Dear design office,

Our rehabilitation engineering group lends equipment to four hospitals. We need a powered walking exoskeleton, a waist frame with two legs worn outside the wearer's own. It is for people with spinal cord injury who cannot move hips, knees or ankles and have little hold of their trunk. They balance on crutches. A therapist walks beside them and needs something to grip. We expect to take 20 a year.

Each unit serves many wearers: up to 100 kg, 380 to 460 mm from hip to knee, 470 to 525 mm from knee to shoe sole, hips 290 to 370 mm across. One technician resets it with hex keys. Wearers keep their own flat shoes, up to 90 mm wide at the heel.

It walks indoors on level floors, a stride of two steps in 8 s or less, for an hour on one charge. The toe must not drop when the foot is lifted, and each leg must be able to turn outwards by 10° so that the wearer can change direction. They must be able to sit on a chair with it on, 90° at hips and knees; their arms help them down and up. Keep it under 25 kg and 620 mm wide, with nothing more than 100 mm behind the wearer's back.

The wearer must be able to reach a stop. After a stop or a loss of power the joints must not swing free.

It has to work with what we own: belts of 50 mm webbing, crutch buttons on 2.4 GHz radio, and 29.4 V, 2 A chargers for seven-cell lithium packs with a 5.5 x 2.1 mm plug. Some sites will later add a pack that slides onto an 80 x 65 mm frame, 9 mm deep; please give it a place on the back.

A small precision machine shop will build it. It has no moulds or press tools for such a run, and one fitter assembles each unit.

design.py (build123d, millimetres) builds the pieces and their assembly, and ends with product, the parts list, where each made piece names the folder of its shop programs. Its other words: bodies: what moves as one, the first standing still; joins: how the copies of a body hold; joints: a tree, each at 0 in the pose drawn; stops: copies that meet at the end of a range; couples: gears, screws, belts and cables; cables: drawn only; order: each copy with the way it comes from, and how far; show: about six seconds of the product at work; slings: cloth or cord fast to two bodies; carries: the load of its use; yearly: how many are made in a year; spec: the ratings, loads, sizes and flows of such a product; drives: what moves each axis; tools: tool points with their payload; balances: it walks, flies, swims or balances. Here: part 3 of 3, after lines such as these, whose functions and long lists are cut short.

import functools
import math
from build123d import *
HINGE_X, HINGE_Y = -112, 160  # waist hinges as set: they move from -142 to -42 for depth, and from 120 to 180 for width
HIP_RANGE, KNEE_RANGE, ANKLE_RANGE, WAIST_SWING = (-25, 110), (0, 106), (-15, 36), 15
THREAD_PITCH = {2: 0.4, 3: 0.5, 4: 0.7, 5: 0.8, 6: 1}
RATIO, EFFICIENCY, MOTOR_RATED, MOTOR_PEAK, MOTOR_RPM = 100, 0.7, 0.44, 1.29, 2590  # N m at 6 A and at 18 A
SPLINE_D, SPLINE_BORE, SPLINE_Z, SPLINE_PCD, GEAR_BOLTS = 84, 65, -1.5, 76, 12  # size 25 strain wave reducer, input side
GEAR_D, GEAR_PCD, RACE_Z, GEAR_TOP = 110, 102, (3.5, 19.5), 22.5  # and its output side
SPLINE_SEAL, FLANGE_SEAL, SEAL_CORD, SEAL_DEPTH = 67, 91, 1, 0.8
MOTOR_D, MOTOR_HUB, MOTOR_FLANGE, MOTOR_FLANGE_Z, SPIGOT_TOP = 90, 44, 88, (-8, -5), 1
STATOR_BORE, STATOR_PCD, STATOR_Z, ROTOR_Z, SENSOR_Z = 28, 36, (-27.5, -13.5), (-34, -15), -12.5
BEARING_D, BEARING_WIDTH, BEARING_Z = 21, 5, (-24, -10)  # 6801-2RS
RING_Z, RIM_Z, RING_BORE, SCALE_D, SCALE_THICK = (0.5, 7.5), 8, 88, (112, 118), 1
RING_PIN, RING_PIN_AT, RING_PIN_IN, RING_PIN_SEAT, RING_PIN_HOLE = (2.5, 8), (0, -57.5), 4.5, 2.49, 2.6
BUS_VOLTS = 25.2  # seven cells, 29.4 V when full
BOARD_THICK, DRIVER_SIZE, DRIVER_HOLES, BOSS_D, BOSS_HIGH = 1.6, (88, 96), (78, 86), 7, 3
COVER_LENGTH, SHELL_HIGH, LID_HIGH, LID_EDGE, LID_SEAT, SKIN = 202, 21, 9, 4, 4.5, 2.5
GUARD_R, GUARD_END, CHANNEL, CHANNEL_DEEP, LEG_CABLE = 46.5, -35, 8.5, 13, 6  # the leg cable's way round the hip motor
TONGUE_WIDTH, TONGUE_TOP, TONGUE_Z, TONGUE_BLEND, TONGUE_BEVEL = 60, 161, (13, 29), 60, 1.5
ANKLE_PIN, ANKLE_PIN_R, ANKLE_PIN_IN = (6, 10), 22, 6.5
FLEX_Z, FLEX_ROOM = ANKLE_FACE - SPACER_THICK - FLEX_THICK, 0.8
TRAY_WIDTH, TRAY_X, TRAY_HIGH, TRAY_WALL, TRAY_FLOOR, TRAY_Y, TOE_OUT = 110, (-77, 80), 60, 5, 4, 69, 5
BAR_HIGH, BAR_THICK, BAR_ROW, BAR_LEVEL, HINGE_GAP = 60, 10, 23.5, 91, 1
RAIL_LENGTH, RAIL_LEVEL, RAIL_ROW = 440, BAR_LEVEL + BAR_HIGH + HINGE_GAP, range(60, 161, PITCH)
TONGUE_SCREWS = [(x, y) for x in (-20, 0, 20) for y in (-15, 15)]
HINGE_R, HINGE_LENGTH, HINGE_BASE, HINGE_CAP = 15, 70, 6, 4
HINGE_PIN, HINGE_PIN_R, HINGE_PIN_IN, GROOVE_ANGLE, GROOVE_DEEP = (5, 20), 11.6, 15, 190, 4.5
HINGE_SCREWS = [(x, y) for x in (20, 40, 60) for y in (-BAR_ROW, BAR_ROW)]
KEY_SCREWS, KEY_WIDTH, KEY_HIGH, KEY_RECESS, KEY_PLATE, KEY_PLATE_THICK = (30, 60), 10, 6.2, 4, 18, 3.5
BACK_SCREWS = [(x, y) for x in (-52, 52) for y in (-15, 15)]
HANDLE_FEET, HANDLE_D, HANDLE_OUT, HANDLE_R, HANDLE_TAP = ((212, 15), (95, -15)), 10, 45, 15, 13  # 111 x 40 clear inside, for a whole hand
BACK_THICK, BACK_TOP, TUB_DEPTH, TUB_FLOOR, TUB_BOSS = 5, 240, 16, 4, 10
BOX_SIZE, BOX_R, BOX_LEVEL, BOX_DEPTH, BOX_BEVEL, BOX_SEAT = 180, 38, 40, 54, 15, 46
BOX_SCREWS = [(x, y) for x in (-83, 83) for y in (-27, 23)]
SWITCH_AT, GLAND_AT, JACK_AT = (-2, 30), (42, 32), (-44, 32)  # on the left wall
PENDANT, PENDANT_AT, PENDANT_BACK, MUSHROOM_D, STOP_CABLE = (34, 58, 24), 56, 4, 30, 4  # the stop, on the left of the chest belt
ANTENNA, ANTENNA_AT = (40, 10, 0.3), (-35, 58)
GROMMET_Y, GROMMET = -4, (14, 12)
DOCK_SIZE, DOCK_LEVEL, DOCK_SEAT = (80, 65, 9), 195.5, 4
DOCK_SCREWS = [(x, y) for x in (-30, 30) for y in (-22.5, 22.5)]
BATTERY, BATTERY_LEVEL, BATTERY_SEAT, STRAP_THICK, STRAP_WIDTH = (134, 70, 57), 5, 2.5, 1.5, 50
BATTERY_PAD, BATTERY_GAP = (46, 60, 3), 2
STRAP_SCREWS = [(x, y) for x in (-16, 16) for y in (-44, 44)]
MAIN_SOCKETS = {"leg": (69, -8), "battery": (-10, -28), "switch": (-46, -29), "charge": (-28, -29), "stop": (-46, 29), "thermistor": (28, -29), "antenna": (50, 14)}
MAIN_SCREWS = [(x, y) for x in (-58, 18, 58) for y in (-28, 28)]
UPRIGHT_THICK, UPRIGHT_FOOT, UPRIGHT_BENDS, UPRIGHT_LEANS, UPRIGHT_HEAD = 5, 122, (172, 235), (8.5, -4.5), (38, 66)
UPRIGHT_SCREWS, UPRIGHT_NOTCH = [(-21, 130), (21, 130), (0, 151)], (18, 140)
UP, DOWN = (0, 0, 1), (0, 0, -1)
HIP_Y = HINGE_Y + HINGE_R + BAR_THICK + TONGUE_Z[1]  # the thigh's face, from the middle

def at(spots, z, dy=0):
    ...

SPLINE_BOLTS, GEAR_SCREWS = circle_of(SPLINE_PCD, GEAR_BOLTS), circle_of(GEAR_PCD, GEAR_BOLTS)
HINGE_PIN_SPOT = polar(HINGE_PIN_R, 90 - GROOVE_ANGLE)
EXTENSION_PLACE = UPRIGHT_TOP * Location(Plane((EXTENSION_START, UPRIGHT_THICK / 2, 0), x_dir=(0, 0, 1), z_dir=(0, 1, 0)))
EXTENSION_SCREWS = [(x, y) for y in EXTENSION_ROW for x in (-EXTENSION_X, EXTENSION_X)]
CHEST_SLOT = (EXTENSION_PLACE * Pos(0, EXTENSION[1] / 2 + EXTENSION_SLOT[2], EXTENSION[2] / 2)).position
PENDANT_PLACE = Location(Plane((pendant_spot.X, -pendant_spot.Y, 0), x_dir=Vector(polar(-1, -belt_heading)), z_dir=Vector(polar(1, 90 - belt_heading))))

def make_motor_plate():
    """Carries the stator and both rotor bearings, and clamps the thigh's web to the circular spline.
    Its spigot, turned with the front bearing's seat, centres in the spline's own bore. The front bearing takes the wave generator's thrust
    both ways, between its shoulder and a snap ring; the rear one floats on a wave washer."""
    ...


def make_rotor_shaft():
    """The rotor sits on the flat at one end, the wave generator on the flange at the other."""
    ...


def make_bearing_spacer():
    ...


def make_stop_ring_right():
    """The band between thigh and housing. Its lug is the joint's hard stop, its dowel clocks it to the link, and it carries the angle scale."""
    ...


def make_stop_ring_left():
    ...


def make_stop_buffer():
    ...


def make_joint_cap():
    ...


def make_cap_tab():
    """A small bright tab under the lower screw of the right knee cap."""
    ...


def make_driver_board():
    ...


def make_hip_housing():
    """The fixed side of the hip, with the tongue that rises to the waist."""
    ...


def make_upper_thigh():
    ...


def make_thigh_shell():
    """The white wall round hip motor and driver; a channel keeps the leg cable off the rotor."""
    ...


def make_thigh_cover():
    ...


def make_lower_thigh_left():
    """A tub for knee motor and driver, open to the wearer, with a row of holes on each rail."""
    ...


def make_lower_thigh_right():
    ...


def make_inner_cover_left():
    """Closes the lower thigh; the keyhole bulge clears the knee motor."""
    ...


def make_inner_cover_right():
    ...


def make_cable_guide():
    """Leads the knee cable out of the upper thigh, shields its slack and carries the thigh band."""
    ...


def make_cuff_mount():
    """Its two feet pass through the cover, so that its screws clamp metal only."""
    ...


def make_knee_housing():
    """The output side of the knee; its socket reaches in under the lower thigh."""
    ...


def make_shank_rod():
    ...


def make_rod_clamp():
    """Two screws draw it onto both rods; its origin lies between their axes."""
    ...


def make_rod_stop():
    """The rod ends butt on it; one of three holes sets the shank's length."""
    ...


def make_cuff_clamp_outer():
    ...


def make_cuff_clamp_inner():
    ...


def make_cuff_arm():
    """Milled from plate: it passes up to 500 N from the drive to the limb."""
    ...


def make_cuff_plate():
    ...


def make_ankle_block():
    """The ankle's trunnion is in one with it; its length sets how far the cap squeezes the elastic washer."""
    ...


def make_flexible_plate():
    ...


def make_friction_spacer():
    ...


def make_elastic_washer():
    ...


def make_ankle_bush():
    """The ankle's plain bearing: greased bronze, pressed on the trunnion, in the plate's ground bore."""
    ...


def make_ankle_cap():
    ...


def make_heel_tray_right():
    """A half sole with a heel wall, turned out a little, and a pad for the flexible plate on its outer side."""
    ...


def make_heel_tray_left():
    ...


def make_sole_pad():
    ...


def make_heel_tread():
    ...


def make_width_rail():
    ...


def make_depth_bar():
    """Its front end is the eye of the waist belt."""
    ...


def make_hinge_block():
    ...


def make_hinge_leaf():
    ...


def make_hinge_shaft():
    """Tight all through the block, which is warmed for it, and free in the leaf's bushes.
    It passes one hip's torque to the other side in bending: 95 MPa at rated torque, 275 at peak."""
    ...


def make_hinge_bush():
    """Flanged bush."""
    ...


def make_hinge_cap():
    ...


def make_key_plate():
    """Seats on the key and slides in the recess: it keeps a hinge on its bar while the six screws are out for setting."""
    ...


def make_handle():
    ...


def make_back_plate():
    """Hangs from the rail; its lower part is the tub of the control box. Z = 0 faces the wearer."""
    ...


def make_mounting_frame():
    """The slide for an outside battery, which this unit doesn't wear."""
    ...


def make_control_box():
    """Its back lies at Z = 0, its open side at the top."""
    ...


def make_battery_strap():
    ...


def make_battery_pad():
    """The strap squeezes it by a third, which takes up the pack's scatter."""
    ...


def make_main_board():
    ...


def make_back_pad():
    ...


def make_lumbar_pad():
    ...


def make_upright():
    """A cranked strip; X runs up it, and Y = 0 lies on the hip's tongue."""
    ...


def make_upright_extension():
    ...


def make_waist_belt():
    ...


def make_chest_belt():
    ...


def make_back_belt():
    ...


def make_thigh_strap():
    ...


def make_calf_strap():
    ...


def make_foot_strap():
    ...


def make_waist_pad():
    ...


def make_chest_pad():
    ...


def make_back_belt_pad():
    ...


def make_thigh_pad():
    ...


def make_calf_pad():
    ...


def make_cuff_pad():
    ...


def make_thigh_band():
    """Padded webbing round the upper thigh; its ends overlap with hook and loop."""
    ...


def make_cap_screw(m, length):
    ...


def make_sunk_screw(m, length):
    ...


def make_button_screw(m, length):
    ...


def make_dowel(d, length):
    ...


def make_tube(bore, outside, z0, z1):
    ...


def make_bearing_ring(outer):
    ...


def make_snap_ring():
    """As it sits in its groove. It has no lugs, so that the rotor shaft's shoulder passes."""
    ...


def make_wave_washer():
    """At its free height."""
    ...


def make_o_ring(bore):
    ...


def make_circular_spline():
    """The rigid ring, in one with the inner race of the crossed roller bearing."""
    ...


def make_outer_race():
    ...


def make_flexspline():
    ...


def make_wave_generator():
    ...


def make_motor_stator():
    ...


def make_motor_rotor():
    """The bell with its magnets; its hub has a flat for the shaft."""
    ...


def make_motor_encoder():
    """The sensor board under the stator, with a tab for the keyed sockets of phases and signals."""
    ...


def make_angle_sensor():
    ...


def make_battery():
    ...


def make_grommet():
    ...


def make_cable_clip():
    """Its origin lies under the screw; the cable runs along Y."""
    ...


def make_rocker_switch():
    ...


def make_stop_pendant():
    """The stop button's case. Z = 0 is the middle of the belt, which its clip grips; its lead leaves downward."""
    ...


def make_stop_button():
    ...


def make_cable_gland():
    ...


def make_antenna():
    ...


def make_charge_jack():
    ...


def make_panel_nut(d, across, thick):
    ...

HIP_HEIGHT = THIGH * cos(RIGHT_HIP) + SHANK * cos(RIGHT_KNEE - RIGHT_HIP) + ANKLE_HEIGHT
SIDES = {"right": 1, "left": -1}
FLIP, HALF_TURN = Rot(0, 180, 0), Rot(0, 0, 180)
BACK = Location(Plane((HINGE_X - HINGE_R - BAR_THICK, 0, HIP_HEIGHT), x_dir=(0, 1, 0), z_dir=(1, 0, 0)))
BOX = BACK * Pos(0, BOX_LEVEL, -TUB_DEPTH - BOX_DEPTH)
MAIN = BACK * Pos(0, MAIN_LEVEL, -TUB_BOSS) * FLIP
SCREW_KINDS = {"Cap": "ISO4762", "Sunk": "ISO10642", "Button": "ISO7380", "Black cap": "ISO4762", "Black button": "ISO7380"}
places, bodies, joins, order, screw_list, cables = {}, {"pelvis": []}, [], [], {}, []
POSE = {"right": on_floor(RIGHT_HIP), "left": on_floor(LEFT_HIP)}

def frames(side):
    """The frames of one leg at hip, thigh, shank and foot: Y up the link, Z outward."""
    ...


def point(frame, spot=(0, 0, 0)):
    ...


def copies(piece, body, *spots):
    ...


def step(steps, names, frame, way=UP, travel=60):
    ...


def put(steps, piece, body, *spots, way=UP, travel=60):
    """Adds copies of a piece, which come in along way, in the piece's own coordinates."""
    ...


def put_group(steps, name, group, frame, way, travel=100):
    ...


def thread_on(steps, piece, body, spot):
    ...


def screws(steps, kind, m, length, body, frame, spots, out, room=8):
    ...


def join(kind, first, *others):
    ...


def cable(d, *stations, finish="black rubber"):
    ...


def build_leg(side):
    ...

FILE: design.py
def build_side(steps, side):
    """Handle, hinge and depth bar of one side."""
    s, body = SIDES[side], f"{side} side"
    axis = Pos(HINGE_X, -s * HINGE_Y, HIP_HEIGHT)
    block = axis * Location(Plane((0, 0, RAIL_LEVEL), x_dir=(0, s, 0), z_dir=(1, 0, 0)))
    leaf = axis * Location(Plane((0, 0, BAR_LEVEL), x_dir=(1, 0, 0), z_dir=(0, s, 0)))
    feet = [Vector(-s * x, RAIL_LEVEL + y, 0) for x, y in HANDLE_FEET]
    put(steps, "Handle", "pelvis", BACK * Location(Plane(feet[0], x_dir=feet[1] - feet[0], z_dir=DOWN)))
    screws(steps, "Sunk", 5, 20, "pelvis", BACK, [foot + Vector(0, 0, BAR_THICK) for foot in feet], UP)
    hinge, knuckle, low = [], [], BAR_LEVEL - BAR_HIGH / 2
    fixed = put(hinge, "Hinge block", "pelvis", block)
    (a, b), top = HINGE_PIN_SPOT, low + BAR_HIGH
    pin = put(hinge, "Hinge pin", "pelvis", axis * Pos(b, s * a, top + HINGE_GAP + HINGE_PIN_IN - HINGE_PIN[1]), way=DOWN)
    join("press", fixed, pin, put(hinge, "Hinge shaft", "pelvis", axis * Pos(0, 0, low - HINGE_GAP), travel=140))
    moving = put(knuckle, "Hinge leaf", body, leaf)
    join("press", moving, put(knuckle, "Hinge bush", body, axis * Pos(0, 0, top)), put(knuckle, "Hinge bush", body, axis * Pos(0, 0, low) * FLIP))
    join("press", moving, put(knuckle, "Hinge pin", body, axis * Pos(a, s * b, top - HINGE_PIN_IN)))
    put_group(hinge, f"{side} leaf", knuckle, axis, DOWN)
    for cap in (axis * Pos(0, 0, RAIL_LEVEL + BAR_HIGH / 2), axis * Pos(0, 0, low - HINGE_GAP) * FLIP):
        put(hinge, "Hinge cap", "pelvis", cap)
        screws(hinge, "Sunk", 5, 12, "pelvis", cap, [(0, 0, HINGE_CAP)], UP)
    put_group(steps, f"{side} hinge", hinge, block, UP)
    for half, wearer in ((block, "pelvis"), (leaf, body)):
        if half is leaf:
            put(steps, "Depth bar", body, leaf * Pos(-HINGE_X, 0, -HINGE_R - BAR_THICK), way=DOWN)
        # On the rail the key plate is screwed on at the narrowest setting, clear of the handle, and then slid out
        keeper = half * Pos(0, 0, -HINGE_R - KEY_HIGH - KEY_PLATE_THICK)
        put(steps, "Key plate", wearer, keeper, way=DOWN, travel=15)
        screws(steps, "Sunk", 5, 12, wearer, keeper, [(x, 0, 0) for x in KEY_SCREWS], DOWN)
        screws(steps, "Cap", 5, 14, wearer, half, at(HINGE_SCREWS, HINGE_BASE - HINGE_R), UP, room=2 * HINGE_R)
    return {"waist stop": [pin, moving]}


def build_upright(steps, side):
    s, body = SIDES[side], f"{side} side"
    frame = Location(Plane((0, -s * (HIP_Y - TONGUE_Z[1]), HIP_HEIGHT), x_dir=UP, z_dir=(-s, 0, 0)))
    put(steps, "Upright", body, frame, way=(0, 1, 0))
    screws(steps, "Sunk", 5, 12, body, frame, [(y, UPRIGHT_THICK, x) for x, y in UPRIGHT_SCREWS], (0, 1, 0))
    put(steps, "Upright extension", body, frame * EXTENSION_PLACE)
    screws(steps, "Sunk", 4, 10, body, frame * EXTENSION_PLACE, at(EXTENSION_SCREWS[:6], -UPRIGHT_THICK), DOWN)


def build_back(steps):
    plate = put(steps, "Back plate", "pelvis", BACK, way=DOWN)
    screws(steps, "Cap", 5, 12, "pelvis", BACK, at(BACK_SCREWS, -BACK_THICK, RAIL_LEVEL), DOWN)
    dock = BACK * Pos(0, DOCK_LEVEL, -BACK_THICK)
    put(steps, "Mounting frame", "pelvis", dock, way=DOWN)
    screws(steps, "Button", 3, 8, "pelvis", dock, at(DOCK_SCREWS, -DOCK_SEAT), DOWN)
    put(steps, "Main board", "pelvis", MAIN)
    screws(steps, "Button", 3, 8, "pelvis", MAIN, at(MAIN_SCREWS, BOARD_THICK), UP)
    put(steps, "Battery", "pelvis", BACK * Pos(0, BATTERY_LEVEL, -BATTERY_SEAT) * FLIP)
    holder = []
    strap = put(holder, "Battery strap", "pelvis", BACK * Location(Plane((0, BATTERY_LEVEL, -TUB_BOSS), x_dir=DOWN, z_dir=(1, 0, 0))))
    join("glue", strap, put(holder, "Battery pad", "pelvis", BACK * Pos(0, BATTERY_LEVEL, -BATTERY_SEAT - BATTERY[2] - BATTERY_GAP), travel=70))
    put_group(steps, "battery holder", holder, BACK, DOWN)
    screws(steps, "Cap", 3, 8, "pelvis", BACK, at(STRAP_SCREWS, -TUB_BOSS - STRAP_THICK, BATTERY_LEVEL), DOWN)
    put(steps, "Grommet", "pelvis", *[BACK * Location(Plane((s * BOX_SIZE / 2, GROMMET_Y, -TUB_FLOOR), x_dir=(0, -s, 0), z_dir=(s, 0, 0))) for s in (1, -1)], way=(0, 1, 0))
    lid = []
    box = put(lid, "Control box", "pelvis", BOX)
    panel_at = {spot: BOX * Location(Plane((BOX_SIZE / 2, *spot), x_dir=(0, 1, 0), z_dir=(1, 0, 0))) for spot in (SWITCH_AT, GLAND_AT, JACK_AT)}
    join("snap", put(lid, "Main switch", "pelvis", panel_at[SWITCH_AT]), box)
    for piece, spot in (("Cable gland", GLAND_AT), ("Charge jack", JACK_AT)):
        put(lid, piece, "pelvis", panel_at[spot])
        put(lid, f"{piece} nut", "pelvis", panel_at[spot] * Pos(0, 0, -SKIN) * FLIP * Rot(0, 0, 90), travel=30)
    antenna = BOX * Pos(*ANTENNA_AT, SKIN)
    join("glue", put(lid, "Antenna", "pelvis", antenna, travel=70), box)
    put_group(steps, "box", lid, BOX, DOWN)
    screws(steps, "Sunk", 3, 16, "pelvis", BOX, at(BOX_SCREWS, BOX_SEAT), DOWN)
    join("glue", put(steps, "Back pad", "pelvis", BACK * Pos(0, BOX_LEVEL - 3)), plate)
    join("glue", put(steps, "Lumbar pad", "pelvis", BACK), plate)
    socket = {name: ("pelvis", MAIN, (*spot, 7), DOWN) for name, spot in MAIN_SOCKETS.items()}
    battery_top = BATTERY_LEVEL + BATTERY[1] / 2
    cable(5, ("pelvis", BACK, (26, battery_top, -42), (0, 1, 0)), socket["battery"], finish="red rubber")
    cable(3, ("pelvis", BACK, (-42, battery_top, -40), (0, 1, 0)), socket["thermistor"])
    cable(3, ("pelvis", panel_at[SWITCH_AT], (0, 0, -17), (1, 0, -0.3)), ("pelvis", BACK, (66, 54, -42), (-1, 1, 0)), socket["switch"])
    cable(3, ("pelvis", panel_at[JACK_AT], (0, 0, -13), (1, 0, -1)), ("pelvis", BACK, (72, 12, -46), (0, 1, -0.3)), ("pelvis", BACK, (71, 36, -53), (0, 1, 0)),
          ("pelvis", BACK, (48, 58, -52), (-1, 0.2, 0.2)), socket["charge"])
    cable(1.2, ("pelvis", antenna, (0, 0, ANTENNA[2] + 0.6), (0, 0, 1)), ("pelvis", MAIN, (*MAIN_SOCKETS["antenna"], BOARD_THICK + 3), DOWN), finish="grey rubber")
    return [("pelvis", panel_at[GLAND_AT], (0, 0, z), DOWN) for z in (22, -8)] + [("pelvis", BACK, (67, 98, -40), (0, 1, 0)), ("pelvis", BACK, (56, 118, -37), (-1, 0.3, 0.4)), socket["stop"]]


def fit_stop(steps, belt, frame, way_in):
    """Clips the stop pendant to the chest belt; its lead runs down the left upright and round the hinge into the box."""
    body, hips, down = "left side", Pos(0, 0, HIP_HEIGHT), (0, -1, 0)
    parts = copies("Stop pendant", body, frame) + copies("Stop button", body, frame * Pos(0, 0, PENDANT_BACK + PENDANT[2]))
    step(steps, parts, frame, (0, 1, 0), 70)
    join("clamp", parts[0], belt)
    outside = HIP_Y - TONGUE_Z[1]
    cable(STOP_CABLE, (body, frame, (0, -PENDANT[1] / 2 - 8, PENDANT_BACK + PENDANT[2] / 2), down), (body, hips, (35, outside - 4, 245), (-1, 0.3, -0.4)),
          (body, hips, (-18, outside, 215), (-0.7, 0.1, -0.7)), (body, hips, (-42, outside + 4, 160), (-0.3, 0.1, -1)), (body, hips, (-105, outside + 8, 112), (-1, 0, -0.3)),
          ("pelvis", hips, (-165, HINGE_Y, 85), (-0.5, -1, -0.1)), *way_in)


def build():
    steps, found = [], {}
    put(steps, "Width rail", "pelvis", BACK * Pos(0, RAIL_LEVEL))
    for side in SIDES:
        found[side] = build_side(steps, side)
    stop_lead = build_back(steps)
    for side in SIDES:
        leg_steps, parts = build_leg(side)
        leg = frames(side)[0]
        put_group(steps, f"{side} leg", leg_steps, leg, UP, 300)
        screws(steps, "Cap", 6, 18, f"{side} side", leg * FLIP, at(TONGUE_SCREWS, TONGUE_Z[0] + 6, BAR_LEVEL), DOWN)
        found[side].update(parts)
        build_upright(steps, side)
    chest = Pos(0, 0, HIP_HEIGHT + CHEST_SLOT.X)
    for belt, body, frame, pad, drop in (("Waist belt", "right side", Pos(0, 0, HIP_HEIGHT + BAR_LEVEL), "Waist pad", 0), ("Back belt", "right side", chest * HALF_TURN, "Back belt pad", 0),
                                         ("Chest belt", "left side", chest, "Chest pad", 25)):
        name = thread_on(steps, belt, body, frame)
        join("sew", name, thread_on(steps, pad, body, frame * Pos(0, 0, -drop)))
    fit_stop(steps, name, chest * PENDANT_PLACE, stop_lead)
    order.extend(steps)
    return found


LEGS = build()


def placed(name, piece):
    return [place * piece for place in places[name]]


def screw(name):
    kind, m, length = screw_list[name]
    return placed(name, {"ISO4762": make_cap_screw, "ISO10642": make_sunk_screw, "ISO7380": make_button_screw}[SCREW_KINDS[kind]](m, length))


if __name__ == "__main__":
    assembly = Compound(children=[
        *placed("Width rail", make_width_rail()),  # Width rail
        *placed("Handle", make_handle()),  # Handle
        *placed("Hinge block", make_hinge_block()),  # Hinge block
        *placed("Hinge pin", make_dowel(*HINGE_PIN)),  # Hinge pin
        *placed("Hinge shaft", make_hinge_shaft()),  # Hinge shaft
        *placed("Hinge leaf", make_hinge_leaf()),  # Hinge leaf
        *placed("Hinge bush", make_hinge_bush()),  # Hinge bush
        *placed("Hinge cap", make_hinge_cap()),  # Hinge cap
        *placed("Key plate", make_key_plate()),  # Key plate
        *placed("Depth bar", make_depth_bar()),  # Depth bar
        *placed("Back plate", make_back_plate()),  # Back plate
        *placed("Mounting frame", make_mounting_frame()),  # Mounting frame
        *placed("Main board", make_main_board()),  # Main board
        *placed("Battery", make_battery()),  # Battery
        *placed("Battery strap", make_battery_strap()),  # Battery strap
        *placed("Battery pad", make_battery_pad()),  # Battery pad
        *placed("Grommet", make_grommet()),  # Grommet
        *placed("Control box", make_control_box()),  # Control box
        *placed("Main switch", make_rocker_switch()),  # Main switch
        *placed("Cable gland", make_cable_gland()),  # Cable gland
        *placed("Cable gland nut", make_panel_nut(12, 15, 3)),  # Cable gland nut
        *placed("Antenna", make_antenna()),  # Antenna
        *placed("Charge jack", make_charge_jack()),  # Charge jack
        *placed("Charge jack nut", make_panel_nut(8, 11, 2)),  # Charge jack nut
        *placed("Back pad", make_back_pad()),  # Back pad
        *placed("Lumbar pad", make_lumbar_pad()),  # Lumbar pad
        *placed("Upper thigh", make_upper_thigh()),  # Upper thigh
        *placed("Motor plate", make_motor_plate()),  # Motor plate
        *placed("Bearing outer ring", make_bearing_ring(outer=True)),  # Bearing outer ring
        *placed("Bearing inner ring", make_bearing_ring(outer=False)),  # Bearing inner ring
        *placed("Snap ring", make_snap_ring()),  # Snap ring
        *placed("Rotor shaft", make_rotor_shaft()),  # Rotor shaft
        *placed("Bearing spacer", make_bearing_spacer()),  # Bearing spacer
        *placed("Wave washer", make_wave_washer()),  # Wave washer
        *placed("Circular spline", make_circular_spline()),  # Circular spline
        *placed("Outer race", make_outer_race()),  # Outer race
        *placed("Flexspline", make_flexspline()),  # Flexspline
        *placed("Wave generator", make_wave_generator()),  # Wave generator
        *placed("Stop ring right", make_stop_ring_right()),  # Stop ring right
        *placed("Stop ring left", make_stop_ring_left()),  # Stop ring left
        *placed("Ring pin", make_dowel(*RING_PIN)),  # Ring pin
        *placed("Stop buffer", make_stop_buffer()),  # Stop buffer
        *placed("Angle scale", make_tube(SCALE_D[0] + 0.1, SCALE_D[1], RING_Z[0], RING_Z[0] + SCALE_THICK)),  # Angle scale
        *placed("Spline O-ring", make_o_ring(SPLINE_SEAL)),  # Spline O-ring
        *placed("Angle sensor", make_angle_sensor()),  # Angle sensor
        *placed("Motor encoder", make_motor_encoder()),  # Motor encoder
        *placed("Motor stator", make_motor_stator()),  # Motor stator
        *placed("Motor rotor", make_motor_rotor()),  # Motor rotor
        *placed("Code ring", make_tube(82, MOTOR_D, ROTOR_Z[1], ROTOR_Z[1] + 0.8)),  # Code ring
        *placed("Driver board", make_driver_board()),  # Driver board
        *placed("Flange O-ring", make_o_ring(FLANGE_SEAL)),  # Flange O-ring
        *placed("Hip housing", make_hip_housing()),  # Hip housing
        *placed("Joint cap", make_joint_cap()),  # Joint cap
        *placed("Lower thigh right", make_lower_thigh_right()),  # Lower thigh right
        *placed("Knee housing", make_knee_housing()),  # Knee housing
        *placed("Cap tab", make_cap_tab()),  # Cap tab
        *placed("Inner cover right", make_inner_cover_right()),  # Inner cover right
        *placed("Cuff mount", make_cuff_mount()),  # Cuff mount
        *placed("Cable guide", make_cable_guide()),  # Cable guide
        *placed("Cable clip", make_cable_clip()),  # Cable clip
        *placed("Thigh shell", make_thigh_shell()),  # Thigh shell
        *placed("Thigh cover", make_thigh_cover()),  # Thigh cover
        *placed("Rod stop", make_rod_stop()),  # Rod stop
        *placed("Ankle block", make_ankle_block()),  # Ankle block
        *placed("Ankle pin", make_dowel(*ANKLE_PIN)),  # Ankle pin
        *placed("Ankle bush", make_ankle_bush()),  # Ankle bush
        *placed("Friction spacer", make_friction_spacer()),  # Friction spacer
        *placed("Flexible plate", make_flexible_plate()),  # Flexible plate
        *placed("Elastic washer", make_elastic_washer()),  # Elastic washer
        *placed("Ankle cap", make_ankle_cap()),  # Ankle cap
        *placed("Shank rod", make_shank_rod()),  # Shank rod
        *placed("Rod clamp", make_rod_clamp()),  # Rod clamp
        *placed("Cuff clamp inner", make_cuff_clamp_inner()),  # Cuff clamp inner
        *placed("Cuff clamp outer", make_cuff_clamp_outer()),  # Cuff clamp outer

        *placed("Heel tray right", make_heel_tray_right()),  # Heel tray right
        *placed("Sole pad", make_sole_pad()),  # Sole pad
        *placed("Heel tread", make_heel_tread()),  # Heel tread
        *placed("Cuff arm", make_cuff_arm()),  # Cuff arm
        *placed("Cuff plate", make_cuff_plate()),  # Cuff plate
        *placed("Cuff pad", make_cuff_pad()),  # Cuff pad
        *placed("Thigh strap", make_thigh_strap()),  # Thigh strap
        *placed("Thigh pad", make_thigh_pad()),  # Thigh pad
        *placed("Calf strap", make_calf_strap()),  # Calf strap
        *placed("Calf pad", make_calf_pad()),  # Calf pad
        *placed("Foot strap", make_foot_strap()),  # Foot strap
        *placed("Thigh band", make_thigh_band()),  # Thigh band
        *placed("Band washer", make_tube(4.3, 12, 0, 1)),  # Band washer
        *placed("Upright", make_upright()),  # Upright
        *placed("Upright extension", make_upright_extension()),  # Upright extension
        *placed("Lower thigh left", make_lower_thigh_left()),  # Lower thigh left
        *placed("Inner cover left", make_inner_cover_left()),  # Inner cover left
        *placed("Heel tray left", make_heel_tray_left()),  # Heel tray left
        *placed("Waist belt", make_waist_belt()),  # Waist belt
        *placed("Waist pad", make_waist_pad()),  # Waist pad
        *placed("Chest belt", make_chest_belt()),  # Chest belt
        *placed("Chest pad", make_chest_pad()),  # Chest pad
        *placed("Back belt", make_back_belt()),  # Back belt
        *placed("Back belt pad", make_back_belt_pad()),  # Back belt pad
        *placed("Stop pendant", make_stop_pendant()),  # Stop pendant
        *placed("Stop button", make_stop_button()),  # Stop button
        *screw("Black button screw M3x10"),  # Black button screw M3x10
        *screw("Black cap screw M3x30"),  # Black cap screw M3x30
        *screw("Black cap screw M4x12"),  # Black cap screw M4x12
        *screw("Button screw M3x10"),  # Button screw M3x10
        *screw("Button screw M3x6"),  # Button screw M3x6
        *screw("Button screw M3x8"),  # Button screw M3x8
        *screw("Button screw M4x10"),  # Button screw M4x10
        *screw("Button screw M5x12"),  # Button screw M5x12
        *screw("Cap screw M2x6"),  # Cap screw M2x6
        *screw("Cap screw M3x10"),  # Cap screw M3x10
        *screw("Cap screw M3x20"),  # Cap screw M3x20
        *screw("Cap screw M3x8"),  # Cap screw M3x8
        *screw("Cap screw M4x12"),  # Cap screw M4x12
        *screw("Cap screw M4x16"),  # Cap screw M4x16
        *screw("Cap screw M5x12"),  # Cap screw M5x12
        *screw("Cap screw M5x14"),  # Cap screw M5x14
        *screw("Cap screw M5x16"),  # Cap screw M5x16
        *screw("Cap screw M5x20"),  # Cap screw M5x20
        *screw("Cap screw M6x18"),  # Cap screw M6x18
        *screw("Sunk screw M3x16"),  # Sunk screw M3x16
        *screw("Sunk screw M3x8"),  # Sunk screw M3x8
        *screw("Sunk screw M4x10"),  # Sunk screw M4x10
        *screw("Sunk screw M4x12"),  # Sunk screw M4x12
        *screw("Sunk screw M5x12"),  # Sunk screw M5x12
        *screw("Sunk screw M5x14"),  # Sunk screw M5x14
        *screw("Sunk screw M5x16"),  # Sunk screw M5x16
        *screw("Sunk screw M5x20"),  # Sunk screw M5x20
    ])


# ================================================================ product
ALU, HARD_ALU, SHEET_ALU, BLACK, WHITE = "aluminium 6061-T6", "aluminium 7075-T6", "aluminium 5052-H32", "black anodised", "white paint"
MADE = {
    (ALU, BLACK): ["Width rail", "Depth bar", "Hinge cap", "Key plate", "Back plate", "Mounting frame", "Upright", "Upright extension", "Cable guide", "Cuff mount",
                   "Cuff plate", "Ankle cap", "Heel tray right", "Heel tray left"],
    (HARD_ALU, BLACK): ["Hip housing", "Knee housing", "Upper thigh", "Lower thigh right", "Lower thigh left", "Ankle block", "Rod clamp", "Rod stop", "Cuff clamp outer", "Cuff clamp inner",
                        "Cuff arm", "Hinge block", "Hinge leaf", "Stop ring right", "Stop ring left"],
    (HARD_ALU, "aluminium"): ["Motor plate"],
    (SHEET_ALU, "aluminium"): ["Battery strap"],
    ("mild steel S235", "black paint"): ["Handle"],
    ("alloy steel 42CrMo4", "blackened steel"): ["Shank rod", "Rotor shaft", "Hinge shaft"],  # as sold: quenched and tempered
    ("stainless steel 303", "stainless steel"): ["Bearing spacer"],
    ("stainless spring steel 301", "stainless steel"): ["Flexible plate"],
    ("stainless steel 304", "stainless steel"): ["Cap tab"],
    ("phosphor bronze", "bronze"): ["Hinge bush", "Ankle bush"],
    ("ABS", WHITE): ["Thigh shell", "Thigh cover", "Inner cover right", "Inner cover left", "Joint cap", "Control box"],
    ("acetal (POM)", "black plastic"): ["Friction spacer"],
    ("rubber", "black rubber"): ["Sole pad", "Heel tread", "Elastic washer"],
    ("rubber NBR", "black rubber"): ["Stop buffer"],
    ("fabric", "black fabric"): ["Waist belt", "Chest belt", "Back belt", "Thigh strap", "Calf strap", "Foot strap", "Thigh band"],
    ("foam", "black foam"): ["Waist pad", "Chest pad", "Back belt pad", "Thigh pad", "Calf pad", "Cuff pad", "Back pad", "Lumbar pad", "Battery pad"],
    ("FR4", "green plastic"): ["Driver board", "Main board"],
}


def tapped(m, spots, z0, z1):
    return [{"male": False, "d": m, "pitch": THREAD_PITCH[m], "from": [x, y, z0], "to": [x, y, z1]} for x, y in spots]


def unit(name, grams, finish, material="steel", **more):
    return {"bought": name, "grams": grams, "finish": finish, "material": material, **more}


REDUCER = "strain wave reducer size 25, 100:1, flat hat type with sealed crossed roller bearing, 47 N m rated, 110 N m peak"
MOTOR = "frameless flat brushless motor 90 mm, outer rotor, 24 V 90 W, 0.44 N m"
ENCODER = "inductive motor encoder 1024 lines with Hall sensors, 5 V"
ANGLE_ENCODER = "absolute magnetic ring encoder 118 mm, 5 V"
STOP = "emergency stop pendant with belt clip, 30 mm mushroom head, latching, 1 NC, 30 V 3 A"
BOUGHT = {
    "Circular spline": unit(REDUCER, 350, "steel", threads=tapped(4, SPLINE_BOLTS, SPLINE_Z, SPLINE_Z + 8)),
    "Outer race": unit(REDUCER, 390, "steel", threads=tapped(4, GEAR_SCREWS, RACE_Z[1], RACE_Z[0])),
    "Flexspline": unit(REDUCER, 100, "steel"),
    "Wave generator": unit(REDUCER, 100, "steel"),
    "Motor stator": unit(MOTOR, 290, "copper"),
    "Motor rotor": unit(MOTOR, 190, "steel"),
    "Motor encoder": unit(ENCODER, 18, "green plastic", "FR4"),
    "Code ring": unit(ENCODER, 2, "copper", "FR4"),
    "Angle sensor": unit(ANGLE_ENCODER, 4, "black plastic", "PBT-GF30"),
    "Angle scale": unit(ANGLE_ENCODER, 6, "dark grey plastic"),
    "Bearing outer ring": {"bought": "BEARING 6801"},
    "Bearing inner ring": {"bought": "BEARING 6801"},
    "Spline O-ring": {"bought": f"ORING {SPLINE_SEAL}x{SEAL_CORD}"},
    "Flange O-ring": {"bought": f"ORING {FLANGE_SEAL}x{SEAL_CORD}"},
    **{name: unit(f"hardened dowel pin ISO 8734 {d} m6 x {length}", round(0.0061 * d * d * length, 1), "steel", "bearing steel 100Cr6")
       for name, (d, length) in (("Ring pin", RING_PIN), ("Hinge pin", HINGE_PIN), ("Ankle pin", ANKLE_PIN))},
    "Cable clip": unit(f"P-clip for a {LEG_CABLE} mm cable", 0.5, "black plastic", "PA6"),
    "Snap ring": unit(f"internal retaining ring SB {BEARING_D}, circlip without lugs for a {BEARING_D} mm bore", 0.8, "blackened steel", "spring steel", flexible=True),
    "Wave washer": unit(f"wave spring washer for a {BEARING_D} mm bearing, 25 N", 0.2, "blackened steel", "spring steel", flexible=True),
    "Band washer": unit("large washer ISO 7093 M4", 0.8, "stainless steel"),
    "Battery": unit("lithium-ion battery pack 7S3P, 25.2 V 10 Ah, 30 A, with protection board and thermistor", 1150, "blue plastic", "PVC"),
    "Grommet": unit(f"slide-in grommet with strain relief for a {LEG_CABLE} mm cable", 1, "black rubber", "rubber"),
    "Main switch": {"bought": "SWITCH rocker"},
    "Stop pendant": unit(STOP, 35, "yellow plastic", "PC"),
    "Stop button": unit(STOP, 8, "red plastic", "PC"),
    "Cable gland": {"bought": "GLAND M12", "finish": "black plastic"},
    "Cable gland nut": unit("lock nut M12x1.5", 2, "steel", threads=[{"male": False, "d": 12, "pitch": 1.5, "from": [0, 0, 0], "to": [0, 0, 3]}]),
    "Antenna": unit("self-adhesive 2.4 GHz antenna with U.FL lead", 1, "black plastic", "FR4"),
    "Charge jack": {"bought": "JACK 5.5x2.1"},
    "Charge jack nut": unit("panel nut M8x1", 1, "steel", threads=[{"male": False, "d": 8, "pitch": 1, "from": [0, 0, 0], "to": [0, 0, 2]}]),
    **{name: {"bought": f"{SCREW_KINDS[kind]} M{m}x{length}", "finish": "blackened steel" if "Black" in kind else "stainless steel"} for name, (kind, m, length) in screw_list.items()},
}

joints, couples, drives, stops = [], [], [], []
for side, s in SIDES.items():
    (leg, _, shank, foot), (hip, knee, ankle), parts = frames(side), POSE[side], LEGS[side]
    joints += [
        {"name": f"{side} waist", "type": "hinge", "on": "pelvis", "moves": f"{side} side", "at": [HINGE_X, -s * HINGE_Y, HIP_HEIGHT + BAR_LEVEL], "axis": [0, 0, -s], "range": [0, WAIST_SWING]},
        {"name": f"{side} hip", "type": "hinge", "on": f"{side} side", "moves": f"{side} thigh", "at": point(leg), "axis": [0, -1, 0], "range": [v - hip for v in HIP_RANGE]},
        {"name": f"{side} knee", "type": "hinge", "on": f"{side} thigh", "moves": f"{side} shank", "at": point(shank), "axis": [0, 1, 0], "range": [v - knee for v in KNEE_RANGE]},
        {"name": f"{side} ankle", "type": "hinge", "on": f"{side} shank", "moves": f"{side} foot", "at": point(foot, (0, 0, FLEX_Z)), "axis": [0, -1, 0], "range": [v - ankle for v in ANKLE_RANGE],
         "holds_by": parts["friction"], "after": {f"{side} hip": 25, f"{side} knee": 50}},
    ]
    stops += [{"joint": f"{side} waist", "at": end, "between": parts["waist stop"]} for end in (0, WAIST_SWING)]
    stops += [{"joint": f"{side} ankle", "at": end - ankle, "between": parts["ankle stop"]} for end in ANKLE_RANGE]
    for joint in ("hip", "knee"):
        name, drive = f"{side} {joint}", parts[joint]
        joints.append({"name": f"{name} rotor", "type": "hinge", "on": f"{side} thigh", "moves": f"{name} rotor", "at": point(drive["frame"], (0, 0, SENSOR_Z)), "axis": [0, 1, 0]})
        couples.append({"follows": f"{name} rotor", "drive": name, "ratio": -RATIO, "between": drive["gear"], "unit": True})
        drives.append({"joint": name, "by": drive["motor"], "rated": round(MOTOR_RATED * RATIO * EFFICIENCY), "peak": round(MOTOR_PEAK * RATIO * EFFICIENCY), "speed": round(MOTOR_RPM * 6 / RATIO), "brake": False})


def stride(right, left, seconds):
    """One phase of the gait, from each leg's hip, knee and ankle angles."""
    return {"move": {f"{side} {joint}": round(angle - drawn, 1) for side, angles in (("right", right), ("left", left))
                     for joint, angle, drawn in zip(("hip", "knee", "ankle"), angles, POSE[side])}, "seconds": seconds}


# Hip, knee and ankle angles. The standing leg stays within 5 degrees of straight, where wearer and frame, 1200 N, ask 21 N m of its knee.
# The knees bend further only with the weight on the other leg or, when the wearer sits down and gets up, partly on his arms
STANDING_KNEE = 5
STRIKE, LOADING, PASSING, TRAILING = [(hip, STANDING_KNEE, STANDING_KNEE - hip) for hip in (17, 11, 2.5, -6)]
LEAVING, PUSHING_OFF, SWINGING, REACHING = (-12, STANDING_KNEE, 17), (-3, 42, 20), (36, 66, 18), (40, 38, 4)
GAIT = [(LOADING, PUSHING_OFF), (PASSING, SWINGING), (TRAILING, REACHING), (LEAVING, STRIKE)]

product = {
    "name": "Lower limb walking exoskeleton",
    "yearly": 20,
    "balances": True,  # it walks, but the wearer keeps the balance
    "pieces": {**{name: {"folder": name.lower().replace(" ", "_"), "material": material, "finish": finish} for (material, finish), names in MADE.items() for name in names}, **BOUGHT},
    "bodies": bodies,
    "joins": joins,
    "joints": joints,
    "stops": stops,
    "couples": couples,
    "drives": drives,
    "slings": [[f"{belt}-1", "right side", "left side"] for belt in ("Waist belt", "Chest belt", "Back belt")],
    # Each tray swings the foot and lower leg of a 100 kg wearer, and in stance passes all of that weight straight to the floor;
    # the flexible plate bears only the frame's own 216 N
    "carries": [{"on": [parts["tray"]], "newtons": 1000} for parts in LEGS.values()],
    "tools": [{"on": parts["tray"], "at": point(parts["middle"], (0, 0, TRAY_FLOOR)), "payload_kg": 6.1} for parts in LEGS.values()],
    # Rails. Pack, 25.2 V, 30 A: battery -> main board J1 -> 30 A fuse F1.
    #   Drives, 25.2 V, 15 A a leg: F1 -> relay K1 -> a 15 A fuse for each leg (F3, F4) -> J2, J3 -> leg cable -> hip driver J1; hip driver J2 -> knee cable -> knee driver J1.
    #     A chopper on this rail burns in two resistors what the joints give back above 31 V.
    #   Logic, 25.2 V, 0.5 A: F1 -> 1 A fuse F2 -> main switch (J4) -> 5 V and 3.3 V regulators; each driver makes its own 12 V, 5 V and 3.3 V.
    #   Charging, 29.4 V, 2 A: charge jack -> J7 -> 3 A fuse F5 -> diode -> F1, so that the jack's pin is never live.
    # Stop chain: main switch -> stop button (J5) -> 10 ohm, which precharges the drives' rail; once that is up, the controller passes the chain on as RUN.
    #   A short on that rail draws 2 A or more through the 10 ohm, which opens F2.
    #   RUN feeds K1's coil and goes down both legs, where it gates each bridge and holds two relays open. A rail that stays up after a stop shows a welded K1.
    #   There is no holding brake. Without RUN (stop, switch, pack, a reset) or its own supply, a driver's relays fall shut and short the motor's windings:
    #   that needs no power, and brakes the joint by about 1.3 N m for each degree a second.
    # Each motor, 6 A rated and 18 A peak: its driver's J3. Motor encoder: J4. Angle sensor: J5. The pack's thermistor: main board J6.
    # CAN and RUN go in the leg and knee cables; the bus ends at the two knee drivers, whose 120 ohm are switched in.
    "cables": cables,
    "order": order,
    "show": [stride(a, b, 0.75) for a, b in GAIT] + [stride(b, a, 0.75) for a, b in GAIT],
    "spec": {"grams": 22000, "volts": BUS_VOLTS, "watts": 360},
}
